We sell gripping parts online to small automation workshops, and most of our returns are for torn cups and tube joints that leak or won't let go.
We want a bellows vacuum suction cup with its own holder, to hang from a robot's tool plate.

1. Volume is 50,000 a year. Aim for a works cost of 4 euros each, assembled.
2. It lifts 0.48 kg of smooth, level work at 60 kPa below atmosphere, with a fourfold margin.
3. It seats on a flat 25 mm across, tilted by up to 5 degrees, and takes up 3 mm of height difference.
4. Metal must never touch the work, which may carry light oil. Use is indoors, in damp workshop air.
5. It mounts in a plain 14.5 mm hole in plates 2 to 6 mm thick. On any of them the user can set its height over at least 3 mm.
6. It is no longer than 55 mm without its tube, and no heavier than 45 g.
7. It takes polyurethane or nylon tube, 6 mm outside (within 0.1 mm) and 4 mm inside. The tube goes in and comes out by hand without tools, and stays in under a 50 N pull.
8. The air path is nowhere narrower than 2.5 mm.
9. The customer can change a worn cup with common hand tools while the holder stays in its plate.
10. It is posted assembled in a padded bag. After a 1 m drop on either end nothing may be loose or damaged.
11. The maker has machining, presses, sheet metal, casting, and plastic and rubber moulding. Local suppliers do cold forming, forging, sintering, plating and heat treatment.

**Design reasoning**

**What the loads fix**

1. **Lip size.** The payload with its margin is 0.48 × 9.81 × 4 = 18.8 N. At 60 kPa that needs 18.8 / 0.06 = 314 mm², a circle of 20 mm. I make the lip 22.7 mm across, with a flat sealing land 0.4 mm wide whose inner edge is at 21.5 mm. The rated 20 mm therefore lies inside the seal. Pressed quite flat, the skirt reaches about 24 mm, still within the 25 mm flat.

2. **Tube load.** The 50 N pull is the largest load in use, well above the 18.8 N at the lip. It governs the port, not the cup.

**Following tilted work**

3. **One fold.** At 5 degrees the lip's two sides differ in height by 22.7 × tan 5° = 2.0 mm. A narrow waist, about 16 mm outside and 14 mm inside, lets the skirt rock. One fold behind it gives an estimated 4 mm of stroke. A second fold would add 4.6 mm and still fit the length limit, but by that estimate the 3 mm asked, with 1 mm for the tilt, just does without it, and a longer cup sways more.

4. **Nitrile, compression moulded.** Silicone is the softer choice for tilted work, but it swells in oil and costs more. The fold's walls are 0.7 to 0.9 mm thick. The fold bulges to 19.2 mm inside, behind the 14 mm waist, so the cup is peeled off its core with the waist stretched 37 percent. Rubber takes that, so the core needn't collapse.

**A cup that the customer can change**

5. **Hollow screw.** A cup stretched over a nipple saves a piece, but its grip depends on rubber that relaxes and swells. I clamp the cup's 3 mm floor under a hollow M6 screw instead. The screw's 2.4 mm shoulder bottoms on the holder, so the floor is always squeezed by 20 percent, however hard the customer tightens. That squeeze is also the air seal. A 3 mm key reaches the screw through the lip. The head lies 10.6 mm behind the lip, or 6.6 mm with the bellows closed.

**Hanging from a plain hole**

6. **Threaded barrel and two nuts.** A shoulder and one nut would be cheaper but give no height setting. M14 x 1 passes the 14.5 mm hole. Nut, plate, setting and nut need 4 + 6 + 3 + 4 = 17 mm of thread, and the barrel has 18.5 mm.

7. **Thin nuts.** Two 12 mm nuts would weigh three times as much as two 4 mm ones, about 13 g more, and take the 38 g unit to 51 g. They would also use up the thread.

8. **Brass holder from hexagon bar.** A moulded plastic holder is cheaper, but the thread has only about 1.1 mm of wall under its root at the port's 10.5 mm seat, and customers overtighten nuts. A zinc casting would still need its port and threads machined. Free-cutting brass turns quickly, and a 14 mm hexagon holds an M14 barrel exactly, so the spanner flats come with the bar. Nickel plating guards it in damp air.

**Holding a tube and letting it go**

9. **Port inside the barrel.** A separate tube fitting on the barrel's end, 40.5 mm from the lip, with the same 19 mm of tube depth would reach 59.5 mm. That breaks the 55 mm limit and adds a second body and leak path. With the port sunk into the barrel the whole is 45.5 mm long.

10. **Toothed spring ring.** Ten teeth in 0.12 mm stainless spring strip slope inward at 45 degrees to a 5.6 mm circle. The tube pushes them open, and a pull draws them in. At 50 N each carries 5 N.

11. **Release sleeve that backs the teeth.** By estimate, unbacked teeth fold over in soft polyurethane tube at 34 to 50 N, which is too little. The sleeve's nose therefore rests on them, and its two barbs catch behind a lip inside the guide ring. If the barbs took the whole pull, they would bear 50 / (2 × 3 × 0.3) = 28 MPa, which acetal stands, as it yields at about 65 MPa. Pressing the sleeve moves the ring 0.9 mm onto the back ring, then opens the teeth over another 0.6 mm.

12. **A stop for fingers and falls.** After 1.5 mm the sleeve's flange meets the guide's rim. A fall on the port end then ends on brass, with the teeth opened no further than in a normal release.

13. **Seal beyond the teeth.** A moulded ring with an inner rib and an outer bead is 1.9 mm deep in a 1.5 mm gap, a squeeze of 21 percent. The back ring closes its room and funnels a tilted tube into it.

14. **Pressed rings.** Guide and back ring are pressed in with 0.035 mm of interference before plating. Threads there would thin the barrel. The guide is estimated to hold about 280 N at its loosest, still to be tested. The press leaves the barrel in tension, so the bar is bought stress relieved.

**Making**

- Holder, cup screw, guide ring, back ring: turned C360 brass; all but the back ring nickel plated.
- Lock nuts: cold formed C260 brass, tapped and plated. At 100,000 a year, turning would throw away more than half of each slug.
- Cup and tube seal: compression moulded nitrile. The cup's mould parts clear of the sealing land.
- Gripping ring: 301 spring strip from a progressive die, not tumbled, so that its edges stay sharp.
- Release sleeve: injection moulded acetal, with two slides for tongues and barbs.
- Bought in: bar, wire, strip, rubber compound, acetal, cold forming and plating. The vacuum line's tube, valve and vent are the customer's, and there are no cables.

**Assembly and service**

1. Stand the holder port upward and push in the greased seal.
2. Press in the back ring and lay the gripping ring on it, teeth inward.
3. Press in the guide until its collar seats, then snap in the sleeve.
4. Run on both nuts. They pass over the sleeve's 12 mm flange. Tighten them against each other for the post.
5. Screw on the cup, then test for leaks and tube release.
6. To change a cup, hold the 14 mm hexagon and undo the screw through the lip. The port is not meant to be opened.

**Check against the brief**

- Cost: not costed, so the 4 euros isn't shown; parts, plating and assembly have to be priced at 50,000 a year. Hexagon bar, cold formed nuts, moulded rubber and the built-in port serve it.
- Payload: met by calculation, 18.8 N on the rated 20 mm.
- 25 mm flat: met, 22.7 mm free and about 24 mm flattened.
- 5 degrees of tilt and 3 mm of height: to be tested; the 4 mm stroke is an estimate, and both together use all of it. If it falls short, the second fold must go in.
- No metal on flat work: met, 6.6 mm left at the estimated 4 mm stroke. Even with the fold and skirt quite flat, the head would stay 3.2 mm up inside the neck.
- Light oil and damp air: nitrile and nickel are chosen for them; life to be tested.
- Hole, plates and height: met. The 6 mm plate leaves 4.5 mm with the outer nut flush, 3.8 mm with it clear of the end chamfer.
- Length: met, 45.5 mm. Mass: met by estimate, 38 g.
- Tube fitted and freed by hand, and the 50 N pull: to be tested.
- Air path: met, 3 mm at the screw.
- Cup change: met, with a 3 mm key and a 14 mm spanner.
- 1 m drop: to be tested, with the nuts tightened together; 0.7 mm apart, as drawn, they are loose.

Weak spots still open: the teeth's bite is untried, and must be made deeper if either tube slips below 50 N; with soft tube much of the pull goes through two small plastic barbs; full release strains the spring ring by 0.57 percent, close to its elastic limit, so the strip must be ordered harder than full hard, with a yield above 1,100 MPa; and loss of vacuum drops the load, so the robot's stop circuit should leave suction on. That doesn't help when the air supply itself fails, so the leaflet in the bag has to call for a non-return valve in the robot's vacuum line, with a vent on the cup's side of it to let the work go. How long the cup then holds 0.48 kg has to be tested, and the buyer asked whether the customers can fit that valve.

design.py (build123d, millimetres) builds the pieces and their assembly, and ends with product, the parts list, where each made piece names the folder of its shop programs. Its other words: bodies: what moves as one, the first standing still; joins: how the copies of a body hold; joints: a tree, each at 0 in the pose drawn; after: joints that move first; holds_by: the pair that keeps a setting, or hand, or load; flexible: thin and springy; stops: copies that meet at the end of a range; springs: their two ends; order: each copy with the way it comes from, and how far; show: about six seconds of the product at work; stands: false if it is held, hung or bolted down; mounted: what a wall, door or bench holds; comes_out: pulls right out; bends: pressed aside as the other moves; part_of: the larger machine; limbs: a latch, tab or flap that bends as part of its piece; carries: the load of its use; yearly: how many are made in a year; spec: the ratings, loads, sizes and flows of such a product; tools: tool points with their payload.

FILE: design.py
"""Bellows suction cup, 20 mm, on a fixed M14 x 1 bulkhead holder with a push-in port for 6 mm tube.

Each piece is built about its own Z axis, with +Z toward the port. A station is a distance from the lip.
"""
from math import cos, pi, radians, sin, tan

from build123d import *


TUBE_D = 6  # pneumatic tube 6 x 4, ISO 14743
AIR_D = 3  # air passage
BREAK = 0.2  # broken edges
LEAD_IN = 0.3
PRESS = 0.035
PRESS_LEAD_D, PRESS_LEAD_L = 0.2, 0.4  # their lead-in
FUNNEL_ANGLE = 30  # the cones that lead a tilted tube to the seal and its socket

# Bellows cup: heights from the lip
CUP_H = 14.5
LIP_D, LIP_H, LIP_R = 22.7, 0.6, 0.2
LIP_LAND = 0.4  # the flat that seals on the work, inside the rim's round
WAIST_D, WAIST_Z = 14.6, 2.8  # where skirt and fold would meet
CREST_D, CREST_Z, CREST_H, CREST_R = 21.7, 4.2, 0.9, 0.5
NECK_D, NECK_Z = 15.2, 7.4
NECK_CHAMFER = 0.9
FOLD_R = 0.4
INNER_R = 1  # blends inside the cup
BELLOWS_STROKE, LIP_TILT = 4, 10  # estimated travel until the fold's walls touch
WAIST_BORE, WAIST_BORE_H = 14, 1.7
CREST_BORE, CREST_BORE_Z = 20.2, 4.4  # where the inner walls would meet
CUP_ROOM_D, CUP_ROOM_Z = 10.6, 8.1  # room for the screw's head
CUP_FLOOR, CUP_HOLE_D = 3, 7.3  # stretched 4 % over the screw's shoulder

# Hollow cup screw, M6 (ISO 261)
SCREW_D, SCREW_PITCH, SCREW_L, SCREW_CHAMFER = 6, 1, 9, 0.6
SCREW_RELIEF_D, SCREW_RELIEF_L = 4.7, 1.5
SCREW_ALLOWANCE = 0.04  # the flanks are cut under size, for the nickel
SHOULDER_D, SHOULDER_L = 7.6, 2.4  # squeezes the cup's floor by 20 %
HEAD_D, HEAD_H, HEAD_R = 10, 1.5, 0.3
SOCKET_AF, SOCKET_DEPTH = 3.05, 3  # for a 3 mm key, ISO 2936

# Holder: heights from the face that meets the cup
THREAD_D, PITCH = 14, 1  # M14 x 1, ISO 261
HEX_AF, HEX_L = 14, 6.5  # spanner size, DIN 475
HEX_FACE_D, HEX_CHAMFER = 13.6, 30
HOLDER_L, THREAD_CHAMFER = 26, 0.7
THREAD_RUN_OUT = 1
THREAD_ALLOWANCE = 0.08  # the flanks are cut under size, for the nickel and the swell over the pressed rings
MOUTH_D, MOUTH_DEPTH = 12.1, 0.4
COUNTERBORE_D = 11.5  # the guide's collar stops on its floor
SEAT_D = 10.5  # H7, for the guide ring; it also centres the gripping ring
BACK_SEAT_D = 10  # H7, for the back ring
SEAL_BORE, SEAL_ROOM = 9, 2.3
SOCKET_D, TUBE_DEPTH = TUBE_D + 0.2, 19  # tube stop below the sleeve's face
SOCKET_MOUTH_D = 7
TAP_DRILL_D = SCREW_D - SCREW_PITCH  # runs through as the air passage
TAP_DEPTH = SCREW_L + 1.5 * SCREW_PITCH

# Lock nuts, M14 x 1
NUT_AF, NUT_H, NUT_CORNER_D, NUT_FACE_D = 17, 4, 19.2, 16.5  # spanner size, DIN 475
NUT_CHAMFER = 30

# Guide ring: heights from its inner end
GUIDE_BODY_L, GUIDE_L = 4.9, 7.4
GUIDE_PILOT_D, GUIDE_PILOT_L = SEAT_D - 0.1, 1.4  # slips into the seat
GUIDE_RELIEF_L = 1  # under the collar, so that only the thin wall round the recess is pressed
GUIDE_COLLAR_D, GUIDE_COLLAR_H = 11.2, 0.6
GUIDE_PROUD = 1.8
GUIDE_NECK_D = 9.6
GUIDE_GROOVE_D, GUIDE_GROOVE_W, GUIDE_RIM = 9.2, 0.4, 0.5
GUIDE_BORE, GUIDE_LIP_L = 8.1, 2.2  # steers the sleeve at both ends; the lip catches its barbs
GUIDE_RECESS_D, GUIDE_RECESS_L = 8.9, 3.5  # the barbs travel in it

# Gripping ring, a round lock claw: heights from the rim's outer face
# Its narrow rim lies free between guide and back ring, and rolls like a disc spring when the teeth open.
# A pull on the tube seats the rim on the guide's end face and levers the teeth further in.
# The sleeve's nose backs them, so that they can't fold over in a soft tube.
STRIP_T, BEND_R = 0.12, 0.5
RIM_D, RIM_BORE = SEAT_D - 0.1, 9.6
TEETH, TOOTH_W, TOOTH_ROOT_R, KNEE_D = 10, 1.1, 0.3, 8.8  # each tooth's bend begins at the knee
TOOTH_ANGLE, TOOTH_BITE = 45, 0.2  # the tube springs each tooth outward by its bite
FLOAT = 0.9  # from the guide to the back ring: the ring follows the sleeve, and its rim has room to roll

# Release sleeve
SLEEVE_BORE, SLEEVE_DRAFT = TUBE_D + 0.2, 0.5
FLANGE_D, FLANGE_H, FLANGE_CROWN = 12, 1.4, 0.3
STEM_D = GUIDE_BORE - 0.2
SPREAD = 0.6  # travel that opens the teeth to 6.4; the rolling rim is strained 0.57 %
STROKE = FLOAT + SPREAD
BARB_D, BARB_LAND, BARB_L = 8.7, 0.15, 0.8
NOSE_TIP_D, NOSE_TAPER_L = 7, 0.9
TONGUE_W, TONGUE_L, SLOT_W, SLOT_R = 3, 4.5, 1, 0.4  # two snap tongues carry the barbs and the teeth's thrust

# Tube seal of cruciform section, and its back ring
SEAL_W, SEAL_ID, SEAL_OD = 2, 6.8, 8.6
RIB_D, RIB_ROOT_W, RIB_TIP_W = 5.6, 1.1, 0.4  # squeezed 21 % between tube and bore
BEAD_D, BEAD_ROOT_W, BEAD_TIP_W = 9.4, 0.9, 0.4
BACK_RING_ID, BACK_RING_H = 6.4, 3
BACK_RING_MOUTH_D = 9.4  # the gripping ring rolls on this edge, and its teeth open into the funnel

# Sizes that follow
HOLDER_END = CUP_H + HOLDER_L
GUIDE_END = HOLDER_END + GUIDE_PROUD
GUIDE_AT = GUIDE_END - GUIDE_L
LENGTH = GUIDE_END + STROKE + FLANGE_H + FLANGE_CROWN
GRIP_AT = GUIDE_AT
BACK_RING_AT = GRIP_AT - STRIP_T - FLOAT - BACK_RING_H
SEAL_AT = BACK_RING_AT - SEAL_ROOM
TUBE_STOP_AT = LENGTH - TUBE_DEPTH
TOOTH, FUNNEL = radians(TOOTH_ANGLE), radians(FUNNEL_ANGLE)
BACK_RING_LAND = BACK_RING_H - (BACK_RING_MOUTH_D - BACK_RING_ID) / 2 / tan(FUNNEL)
SOCKET_LEAD_L = (SOCKET_MOUTH_D - SOCKET_D) / 2 / tan(FUNNEL)
# The flat of a tooth begins at FLAT_R, FLAT_DROP below the rim's outer face
FLAT_R = KNEE_D / 2 - (BEND_R + STRIP_T) * sin(TOOTH)
FLAT_DROP = (BEND_R + STRIP_T) * (1 - cos(TOOTH))
TOOTH_L = (FLAT_R - TUBE_D / 2 + TOOTH_BITE) / cos(TOOTH)
BEND_L = TOOTH * (BEND_R + STRIP_T / 2)
TOOTH_EDGE_R = KNEE_D / 2 - BEND_L - TOOTH_L  # one round punch cuts all the edges, so that they follow the tube
SLEEVE_AT = round(GRIP_AT - FLAT_DROP - (FLAT_R - NOSE_TIP_D / 2) * tan(TOOTH), 2)  # its nose rests on the teeth
SLEEVE_L = LENGTH - SLEEVE_AT
BARB_Z, FLANGE_Z = GUIDE_END - GUIDE_LIP_L - SLEEVE_AT, GUIDE_END + STROKE - SLEEVE_AT
SLEEVE_TAPER = 2 * tan(radians(SLEEVE_DRAFT))

AXIS_Z = LIP_D / 2
INNER_NUT_AT, INNER_NUT_TURN = 27.8, 11.5
OUTER_NUT_AT, OUTER_NUT_TURN = 32.5, -8
SLEEVE_TURN = 180


def section(corners):
    """A half section in the XZ plane from corners (diameter, height) or (diameter, height, fillet radius)."""
    with BuildSketch(Plane.XZ) as sketch:
        Polygon(*[(d / 2, z) for d, z, *_ in corners], align=None)
        for d, z, radius in (corner for corner in corners if len(corner) == 3):
            fillet(sketch.vertices().sort_by_distance((d / 2, z, 0))[0], radius)
    return sketch.sketch


def corner_chamfer(face_d, z, angle, way):
    """The half section that turns the corners off a hexagon, from a face at height z; way points into the metal."""
    outer_d = 1.25 * face_d
    return section([(face_d, z), (outer_d, z), (outer_d, z + way * (outer_d - face_d) / 2 * tan(radians(angle)))])


CUP_OUTSIDE = [
    (LIP_D, 0, LIP_R), (LIP_D, LIP_H, LIP_R), (WAIST_D, WAIST_Z, FOLD_R),
    (CREST_D, CREST_Z - CREST_H / 2, CREST_R), (CREST_D, CREST_Z + CREST_H / 2, CREST_R),
    (NECK_D, NECK_Z, FOLD_R), (NECK_D, CUP_H - NECK_CHAMFER, FOLD_R), (NECK_D - 2 * NECK_CHAMFER, CUP_H),
]
CUP_INSIDE = [
    (CUP_HOLE_D, CUP_H), (CUP_HOLE_D, CUP_H - CUP_FLOOR, LEAD_IN), (CUP_ROOM_D, CUP_H - CUP_FLOOR, LEAD_IN),
    (CUP_ROOM_D, CUP_ROOM_Z, INNER_R), (CREST_BORE, CREST_BORE_Z, FOLD_R),
    (WAIST_BORE, WAIST_Z + WAIST_BORE_H / 2, INNER_R), (WAIST_BORE, WAIST_Z - WAIST_BORE_H / 2, INNER_R), (LIP_D - 2 * (LIP_R + LIP_LAND), 0),
]


def make_bellows_cup():
    with BuildPart() as cup:
        revolve(section(CUP_OUTSIDE + CUP_INSIDE), Axis.Z)
    return cup.part


def make_cup_screw():
    """The origin is on the shoulder, which bottoms on the holder."""
    top = -SHOULDER_L - HEAD_H
    with BuildPart() as screw:
        revolve(section([
            (AIR_D, top), (HEAD_D, top, HEAD_R), (HEAD_D, -SHOULDER_L, HEAD_R), (SHOULDER_D, -SHOULDER_L),
            (SHOULDER_D, -LEAD_IN), (SHOULDER_D - 2 * BREAK, 0),
            (SCREW_RELIEF_D, 0), (SCREW_RELIEF_D, SCREW_RELIEF_L), (SCREW_D, SCREW_RELIEF_L),
            (SCREW_D, SCREW_L - SCREW_CHAMFER), (SCREW_D - 2 * SCREW_CHAMFER, SCREW_L), (AIR_D, SCREW_L),
        ]), Axis.Z)
        with BuildSketch(Plane.XY.offset(top)):
            RegularPolygon(SOCKET_AF / 2, 6, major_radius=False)
        extrude(amount=SOCKET_DEPTH, mode=Mode.SUBTRACT)
    return screw.part


PORT_STEPS = [  # mouth, length of lead-in, diameter and floor of each bore, from the port inward
    (MOUTH_D, MOUTH_DEPTH, COUNTERBORE_D, GUIDE_AT + GUIDE_BODY_L - CUP_H),
    (SEAT_D + LEAD_IN, MOUTH_DEPTH, SEAT_D, BACK_RING_AT + BACK_RING_H - BREAK - CUP_H),
    (SEAT_D, MOUTH_DEPTH, BACK_SEAT_D, BACK_RING_AT - CUP_H),
    (SEAL_BORE + LEAD_IN, MOUTH_DEPTH, SEAL_BORE, SEAL_AT - CUP_H),
    (SOCKET_MOUTH_D, SOCKET_LEAD_L, SOCKET_D, TUBE_STOP_AT - CUP_H),
]


def port_profile():
    """The corners of the stepped port, each bore with its lead-in."""
    corners, top = [], HOLDER_L
    for mouth_d, lead_l, d, floor in PORT_STEPS:
        corners += [(mouth_d, top), (d, top - lead_l), (d, floor)]
        top = floor
    return list(dict.fromkeys(corners))


def make_holder():
    with BuildPart() as holder:
        # Hexagon and barrel
        with BuildSketch():
            RegularPolygon(HEX_AF / 2, 6, major_radius=False)
        extrude(amount=HEX_L)
        revolve(corner_chamfer(HEX_FACE_D, 0, HEX_CHAMFER, 1), Axis.Z, mode=Mode.SUBTRACT)
        revolve(corner_chamfer(THREAD_D, HEX_L, 45, -1), Axis.Z, mode=Mode.SUBTRACT)
        with BuildSketch(Plane.XY.offset(HEX_L)):
            Circle(THREAD_D / 2)
        extrude(amount=HOLDER_L - HEX_L)
        chamfer(holder.edges().sort_by(Axis.Z)[-1], THREAD_CHAMFER)
        # Push-in port and air passage
        revolve(section([(0, HOLDER_L), *port_profile(), (0, TUBE_STOP_AT - CUP_H)]), Axis.Z, mode=Mode.SUBTRACT)
        Hole(TAP_DRILL_D / 2)
        # Rounded rim of the port
        fillet(holder.edges().group_by(Axis.Z)[-1], BREAK)
        # Tapped hole for the cup screw
        with Locations(Rot(180, 0, 0)):
            CounterSinkHole(SCREW_D / 2, SCREW_D / 2 + BREAK, TAP_DEPTH, 90)
    return holder.part


def make_lock_nut():
    with BuildPart() as nut:
        with BuildSketch():
            RegularPolygon(NUT_AF / 2, 6, major_radius=False)
            Circle(NUT_CORNER_D / 2, mode=Mode.INTERSECT)
        extrude(amount=NUT_H)
        for z, way in ((0, 1), (NUT_H, -1)):
            revolve(corner_chamfer(NUT_FACE_D, z, NUT_CHAMFER, way), Axis.Z, mode=Mode.SUBTRACT)
        Hole(THREAD_D / 2)
        chamfer(nut.edges(Select.LAST).filter_by(GeomType.CIRCLE), BREAK)
    return nut.part


def make_guide_ring():
    body_d = SEAT_D + PRESS
    groove_z = GUIDE_L - GUIDE_RIM
    collar_end = GUIDE_BODY_L + GUIDE_COLLAR_H
    lip_z, relief_z = GUIDE_L - GUIDE_LIP_L, GUIDE_BODY_L - GUIDE_RELIEF_L
    with BuildPart() as guide:
        # Pilot, pressed band, collar, neck and rim
        revolve(section([
            (0, 0), (GUIDE_PILOT_D - PRESS_LEAD_D, 0), (GUIDE_PILOT_D, LEAD_IN), (GUIDE_PILOT_D, GUIDE_PILOT_L),
            (body_d, GUIDE_PILOT_L + PRESS_LEAD_L), (body_d, relief_z), (GUIDE_PILOT_D, relief_z), (GUIDE_PILOT_D, GUIDE_BODY_L),
            (GUIDE_COLLAR_D, GUIDE_BODY_L), (GUIDE_COLLAR_D, collar_end),
            (GUIDE_NECK_D, collar_end, BREAK), (GUIDE_NECK_D, GUIDE_L, BREAK), (0, GUIDE_L),
        ]), Axis.Z)
        with BuildSketch(Plane.XY.offset(groove_z)):
            Circle(body_d / 2)
            Circle(GUIDE_GROOVE_D / 2, mode=Mode.SUBTRACT)
        extrude(amount=-GUIDE_GROOVE_W, mode=Mode.SUBTRACT)
        # Bore, recess and lip
        revolve(section([
            (0, 0), (GUIDE_BORE + BREAK, 0), (GUIDE_BORE, BREAK), (GUIDE_BORE, lip_z - GUIDE_RECESS_L),
            (GUIDE_RECESS_D, lip_z - GUIDE_RECESS_L), (GUIDE_RECESS_D, lip_z), (GUIDE_BORE, lip_z),
            (GUIDE_BORE, GUIDE_L - LEAD_IN), (GUIDE_BORE + 2 * LEAD_IN, GUIDE_L), (0, GUIDE_L),
        ]), Axis.Z, mode=Mode.SUBTRACT)
    return guide.part


def make_gripping_ring():
    """The origin is on the face that bears on the guide."""
    flat = Plane((FLAT_R, 0, -FLAT_DROP), x_dir=(-cos(TOOTH), 0, -sin(TOOTH)), z_dir=(-sin(TOOTH), 0, cos(TOOTH)))
    with BuildPart() as tooth:
        # Knee
        with BuildSketch(Plane.YZ.offset(KNEE_D / 2)):
            Rectangle(TOOTH_W, STRIP_T, align=(Align.CENTER, Align.MAX))
        revolve(axis=Axis((KNEE_D / 2, 0, -STRIP_T - BEND_R), (0, -1, 0)), revolution_arc=TOOTH_ANGLE)
        # Flat, with its hollow edge
        with BuildSketch(flat):
            Rectangle(TOOTH_L + TOOTH_EDGE_R, TOOTH_W, align=(Align.MIN, Align.CENTER))
            with Locations((TOOTH_L + TOOTH_EDGE_R, 0)):
                Circle(TOOTH_EDGE_R, mode=Mode.SUBTRACT)
        extrude(amount=-STRIP_T)
    with BuildPart() as ring:
        # Rim, with the roots of the teeth
        with BuildSketch() as rim:
            Circle(RIM_D / 2)
            Circle(RIM_BORE / 2, mode=Mode.SUBTRACT)
            with PolarLocations(KNEE_D / 2, TEETH):
                Rectangle((RIM_BORE - KNEE_D) / 2 + STRIP_T, TOOTH_W, align=(Align.MIN, Align.CENTER))
            fillet(rim.edges().filter_by(GeomType.CIRCLE).group_by(SortBy.RADIUS)[0].vertices(), TOOTH_ROOT_R)
        extrude(amount=-STRIP_T)
        with PolarLocations(0, TEETH):
            add(tooth.part)
    return ring.part


def make_release_sleeve():
    """The origin is at the nose."""
    from_root = (Align.CENTER, Align.MIN)
    with BuildPart() as barbs:
        revolve(section([(STEM_D, BARB_Z - BARB_L), (BARB_D, BARB_Z - BARB_LAND), (BARB_D, BARB_Z), (STEM_D, BARB_Z)]), Axis.Z)
        Box(FLANGE_D, TONGUE_W, 2 * SLEEVE_L, mode=Mode.INTERSECT)
    with BuildPart() as sleeve:
        # Nose, stem and flange
        revolve(section([
            (SLEEVE_BORE, 0), (NOSE_TIP_D, 0), (STEM_D, NOSE_TAPER_L), (STEM_D, FLANGE_Z, BREAK),
            (FLANGE_D, FLANGE_Z, BREAK), (FLANGE_D, FLANGE_Z + FLANGE_H, BREAK), (SLEEVE_BORE + SLEEVE_TAPER * SLEEVE_L, SLEEVE_L, LEAD_IN),
        ]), Axis.Z)
        # A slot round each tongue lets its barb pass the guide's lip
        with BuildSketch(Plane.YZ) as slot:
            with Locations((0, BARB_Z - TONGUE_L)):
                Rectangle(TONGUE_W + 2 * SLOT_W, TONGUE_L + SLOT_W, align=from_root)
                Rectangle(TONGUE_W, TONGUE_L, align=from_root, mode=Mode.SUBTRACT)
            root, _, top = slot.vertices().group_by(Axis.Y)
            fillet(root + top, SLOT_R)
        extrude(amount=FLANGE_D / 2, both=True, mode=Mode.SUBTRACT)
        add(barbs.part)
    return sleeve.part


def make_tube_seal():
    middle = SEAL_W / 2
    with BuildPart() as seal:
        revolve(section([(SEAL_ID, 0, BREAK), (SEAL_OD, 0, BREAK), (SEAL_OD, SEAL_W, BREAK), (SEAL_ID, SEAL_W, BREAK)]), Axis.Z)
        # The rib bears on the tube, the bead on the bore
        for root_d, root_w, tip_d, tip_w in ((SEAL_ID, RIB_ROOT_W, RIB_D, RIB_TIP_W), (SEAL_OD, BEAD_ROOT_W, BEAD_D, BEAD_TIP_W)):
            revolve(section([
                (root_d, middle - root_w / 2), (tip_d, middle - tip_w / 2, LEAD_IN), (tip_d, middle + tip_w / 2, LEAD_IN), (root_d, middle + root_w / 2),
            ]), Axis.Z)
    return seal.part


def make_back_ring():
    outer_d = BACK_SEAT_D + PRESS
    with BuildPart() as ring:
        revolve(section([
            (BACK_RING_ID, 0), (outer_d - PRESS_LEAD_D, 0), (outer_d, PRESS_LEAD_L), (outer_d, BACK_RING_H),
            (BACK_RING_MOUTH_D, BACK_RING_H), (BACK_RING_ID, BACK_RING_LAND),
        ]), Axis.Z)
    return ring.part


def on_axis(station):
    return [station, 0, AXIS_Z]


def place(station, turn=0):
    """Lays a piece's Z axis on the centre line, with its origin at that station."""
    return Location(on_axis(station), (0, 90, 90 + turn))


if __name__ == "__main__":
    lock_nut = make_lock_nut()
    assembly = Compound(children=[
        place(CUP_H) * make_holder(),  # Holder-1
        place(0) * make_bellows_cup(),  # Bellows cup-1
        place(CUP_H) * make_cup_screw(),  # Cup screw-1
        place(INNER_NUT_AT, INNER_NUT_TURN) * lock_nut,  # Lock nut-1
        place(OUTER_NUT_AT, OUTER_NUT_TURN) * lock_nut,  # Lock nut-2
        place(SEAL_AT) * make_tube_seal(),  # Tube seal-1
        place(BACK_RING_AT) * make_back_ring(),  # Back ring-1
        place(GRIP_AT) * make_gripping_ring(),  # Gripping ring-1
        place(GUIDE_AT) * make_guide_ring(),  # Guide ring-1
        place(SLEEVE_AT, SLEEVE_TURN) * make_release_sleeve(),  # Release sleeve-1
    ])

OUT, IN = [1, 0, 0], [-1, 0, 0]
NICKEL = "nickel"
SKIRT = "Bellows cup-skirt"
TURN_PER_MM = 360 / PITCH
NUT_GAP = round((OUTER_NUT_AT - INNER_NUT_AT - NUT_H) * TURN_PER_MM)  # degrees until the nuts jam
NUT_RUN = round((INNER_NUT_AT - CUP_H - HEX_L - THREAD_RUN_OUT) * TURN_PER_MM)  # degrees to the thread's end
NUT_OFF = round((HOLDER_END - OUTER_NUT_AT) * TURN_PER_MM)
NUT_SET = 2 * TURN_PER_MM
# 60 kPa of vacuum on the nominal 20 mm holds 18.8 N; a quarter of that is the payload
NOMINAL_D, VACUUM_BAR, SAFETY = 20, 0.6, 4
PAYLOAD_N = round(VACUUM_BAR / 10 * pi * NOMINAL_D**2 / 4 / SAFETY, 1)
TUBE_PULL = 50  # N, from the teeth through the rim and the sleeve into the guide

product = {
    "name": "Bellows vacuum suction cup, 20 mm, with bulkhead holder",
    "yearly": 50000,
    "pieces": {
        "Holder": {"folder": "holder", "material": "brass C360", "finish": NICKEL, "threads": [
            {"male": True, "d": THREAD_D, "pitch": PITCH, "from": [0, 0, HOLDER_L], "to": [0, 0, HEX_L + THREAD_RUN_OUT]},
            {"male": False, "d": SCREW_D, "pitch": SCREW_PITCH, "from": [0, 0, 0], "to": [0, 0, TAP_DEPTH]}]},
        "Bellows cup": {"folder": "bellows_cup", "material": "rubber NBR", "finish": "black rubber"},
        "Cup screw": {"folder": "cup_screw", "material": "brass C360", "finish": NICKEL, "threads": [
            {"male": True, "d": SCREW_D, "pitch": SCREW_PITCH, "from": [0, 0, SCREW_L], "to": [0, 0, SCREW_RELIEF_L]}]},
        "Lock nut": {"folder": "lock_nut", "material": "brass C260", "finish": NICKEL, "threads": [
            {"male": False, "d": THREAD_D, "pitch": PITCH, "from": [0, 0, 0], "to": [0, 0, NUT_H]}]},
        "Tube seal": {"folder": "tube_seal", "material": "rubber NBR", "finish": "black rubber"},
        "Back ring": {"folder": "back_ring", "material": "brass C360", "finish": "brass"},
        "Gripping ring": {"folder": "gripping_ring", "material": "stainless spring steel 301", "finish": "stainless steel", "flexible": True},
        "Guide ring": {"folder": "guide_ring", "material": "brass C360", "finish": NICKEL},
        # Only its two tongues are springy
        "Release sleeve": {"folder": "release_sleeve", "material": "acetal (POM)", "finish": "black plastic", "flexible": True},
    },
    "bodies": {
        "holder": ["Holder-1", "Cup screw-1", "Tube seal-1", "Back ring-1", "Guide ring-1"],
        "bellows": ["Bellows cup-1"],
        "inner nut": ["Lock nut-1"],
        "outer nut": ["Lock nut-2"],
        "gripping ring": ["Gripping ring-1"],
        "sleeve": ["Release sleeve-1"],
    },
    "joins": [["Guide ring-1", "Holder-1", "press"], ["Back ring-1", "Holder-1", "press"]],
    # No drives or wiring: the robot's ejector draws the air through cup, screw and holder into the tube
    "joints": [
        {"name": "stroke", "type": "slide", "on": "holder", "moves": "bellows", "at": on_axis(CREST_Z), "axis": OUT,
         "range": [0, BELLOWS_STROKE], "holds_by": "load"},
        # The inner nut sets the height; the outer one clamps the tool plate against it
        {"name": "height", "type": "screw", "on": "holder", "moves": "inner nut", "at": on_axis(INNER_NUT_AT), "axis": OUT, "pitch": PITCH,
         "range": [-NUT_RUN, NUT_GAP]},
        {"name": "lock", "type": "screw", "on": "holder", "moves": "outer nut", "at": on_axis(OUTER_NUT_AT), "axis": OUT, "pitch": PITCH,
         "range": [-NUT_RUN - NUT_GAP, NUT_OFF], "after": {"height": -NUT_RUN}, "comes_out": True},
        # The sleeve first pushes the gripping ring off the guide and onto the back ring, then spreads its teeth
        {"name": "unlock", "type": "slide", "on": "holder", "moves": "gripping ring", "at": on_axis(GRIP_AT), "axis": IN, "range": [0, FLOAT]},
        {"name": "release", "type": "slide", "on": "holder", "moves": "sleeve", "at": on_axis(GUIDE_END), "axis": IN,
         "range": [0, STROKE], "after": {"unlock": FLOAT}},
    ],
    "stops": [
        {"joint": "height", "at": NUT_GAP, "between": ["Lock nut-1", "Lock nut-2"]},
        {"joint": "lock", "at": -NUT_RUN - NUT_GAP, "between": ["Lock nut-2", "Lock nut-1"]},
        {"joint": "unlock", "at": 0, "between": ["Gripping ring-1", "Guide ring-1"]},
        {"joint": "unlock", "at": FLOAT, "between": ["Gripping ring-1", "Back ring-1"]},
        {"joint": "release", "at": 0, "between": ["Release sleeve-1", "Guide ring-1"]},
        {"joint": "release", "at": STROKE, "between": ["Release sleeve-1", "Guide ring-1"]},
    ],
    "bends": [["Gripping ring-1", "Release sleeve-1"]],
    # The one moulding is hinge and return spring: its skirt rocks at the waist, and its fold springs between skirt and holder.
    "limbs": [{"name": SKIRT, "of": "Bellows cup-1", "box": [[-LIP_D, -LIP_D, -LIP_H], [LIP_D, LIP_D, WAIST_Z]],
               "at": [0, 0, WAIST_Z], "axis": [1, 0, 0], "range": [-LIP_TILT, LIP_TILT]}],
    "springs": [{"copy": "Bellows cup-1", "from": ["holder", on_axis(CUP_H)], "to": [SKIRT, on_axis(WAIST_Z)]}],
    "order": [
        {"put": ["Holder-1"]},
        {"put": ["Tube seal-1"], "from": OUT, "travel": 15},
        {"put": ["Back ring-1"], "from": OUT, "travel": 15},
        {"put": ["Gripping ring-1"], "from": OUT, "travel": 15},
        {"put": ["Guide ring-1"], "from": OUT, "travel": 15},
        {"put": ["Release sleeve-1"], "from": OUT, "travel": 15},
        {"put": ["Lock nut-1"], "from": OUT, "travel": 25},
        {"put": ["Lock nut-2"], "from": OUT, "travel": 20},
        {"put": ["Bellows cup-1"], "from": IN, "travel": 15},
        {"put": ["Cup screw-1"], "from": IN, "travel": 30},
    ],
    "show": [
        {"move": {"height": -NUT_SET}, "seconds": 0.7},  # set the height
        {"move": {"lock": -NUT_SET - NUT_GAP}, "seconds": 0.7},
        {"move": {SKIRT: LIP_TILT, "stroke": BELLOWS_STROKE / 4}, "seconds": 0.6},  # the lip finds slanted work
        {"move": {SKIRT: -LIP_TILT}, "seconds": 0.7},
        {"move": {SKIRT: 0, "stroke": BELLOWS_STROKE}, "seconds": 0.9},  # vacuum lifts it
        {"move": {"stroke": 0}, "seconds": 0.7},  # vented, the fold springs back
        {"move": {"release": FLOAT, "unlock": FLOAT}, "seconds": 0.4},  # free the tube
        {"move": {"release": STROKE}, "seconds": 0.3},
        {"move": {"unlock": 0, "release": 0}, "seconds": 0.4},
        {"move": {"height": 0, "lock": 0}, "seconds": 0.9},
    ],
    "tools": [{"on": "Bellows cup-1", "at": on_axis(0), "payload_kg": round(PAYLOAD_N / 9.81, 2)}],
    "carries": [{"on": ["Bellows cup-1"], "newtons": PAYLOAD_N, "way": IN}],
    # The tool plate is clamped between the two nuts, which hold the holder by its thread
    "stands": False, "mounted": ["Holder-1"], "part_of": "robot's vacuum gripper",
    "spec": {
        "size": [LENGTH, LIP_D, LIP_D],
        "grams": 38,
        "mates": [["Holder-1", "M14x1"]],
        "flows": [{"of": "air", "bar": -VACUUM_BAR, "in": on_axis(WAIST_Z), "out": on_axis(SEAL_AT), "bore": 2.5}],
        "loads": [{"on": copy, "newtons": TUBE_PULL, "way": OUT} for copy in ("Gripping ring-1", "Release sleeve-1", "Guide ring-1")],
    },
}
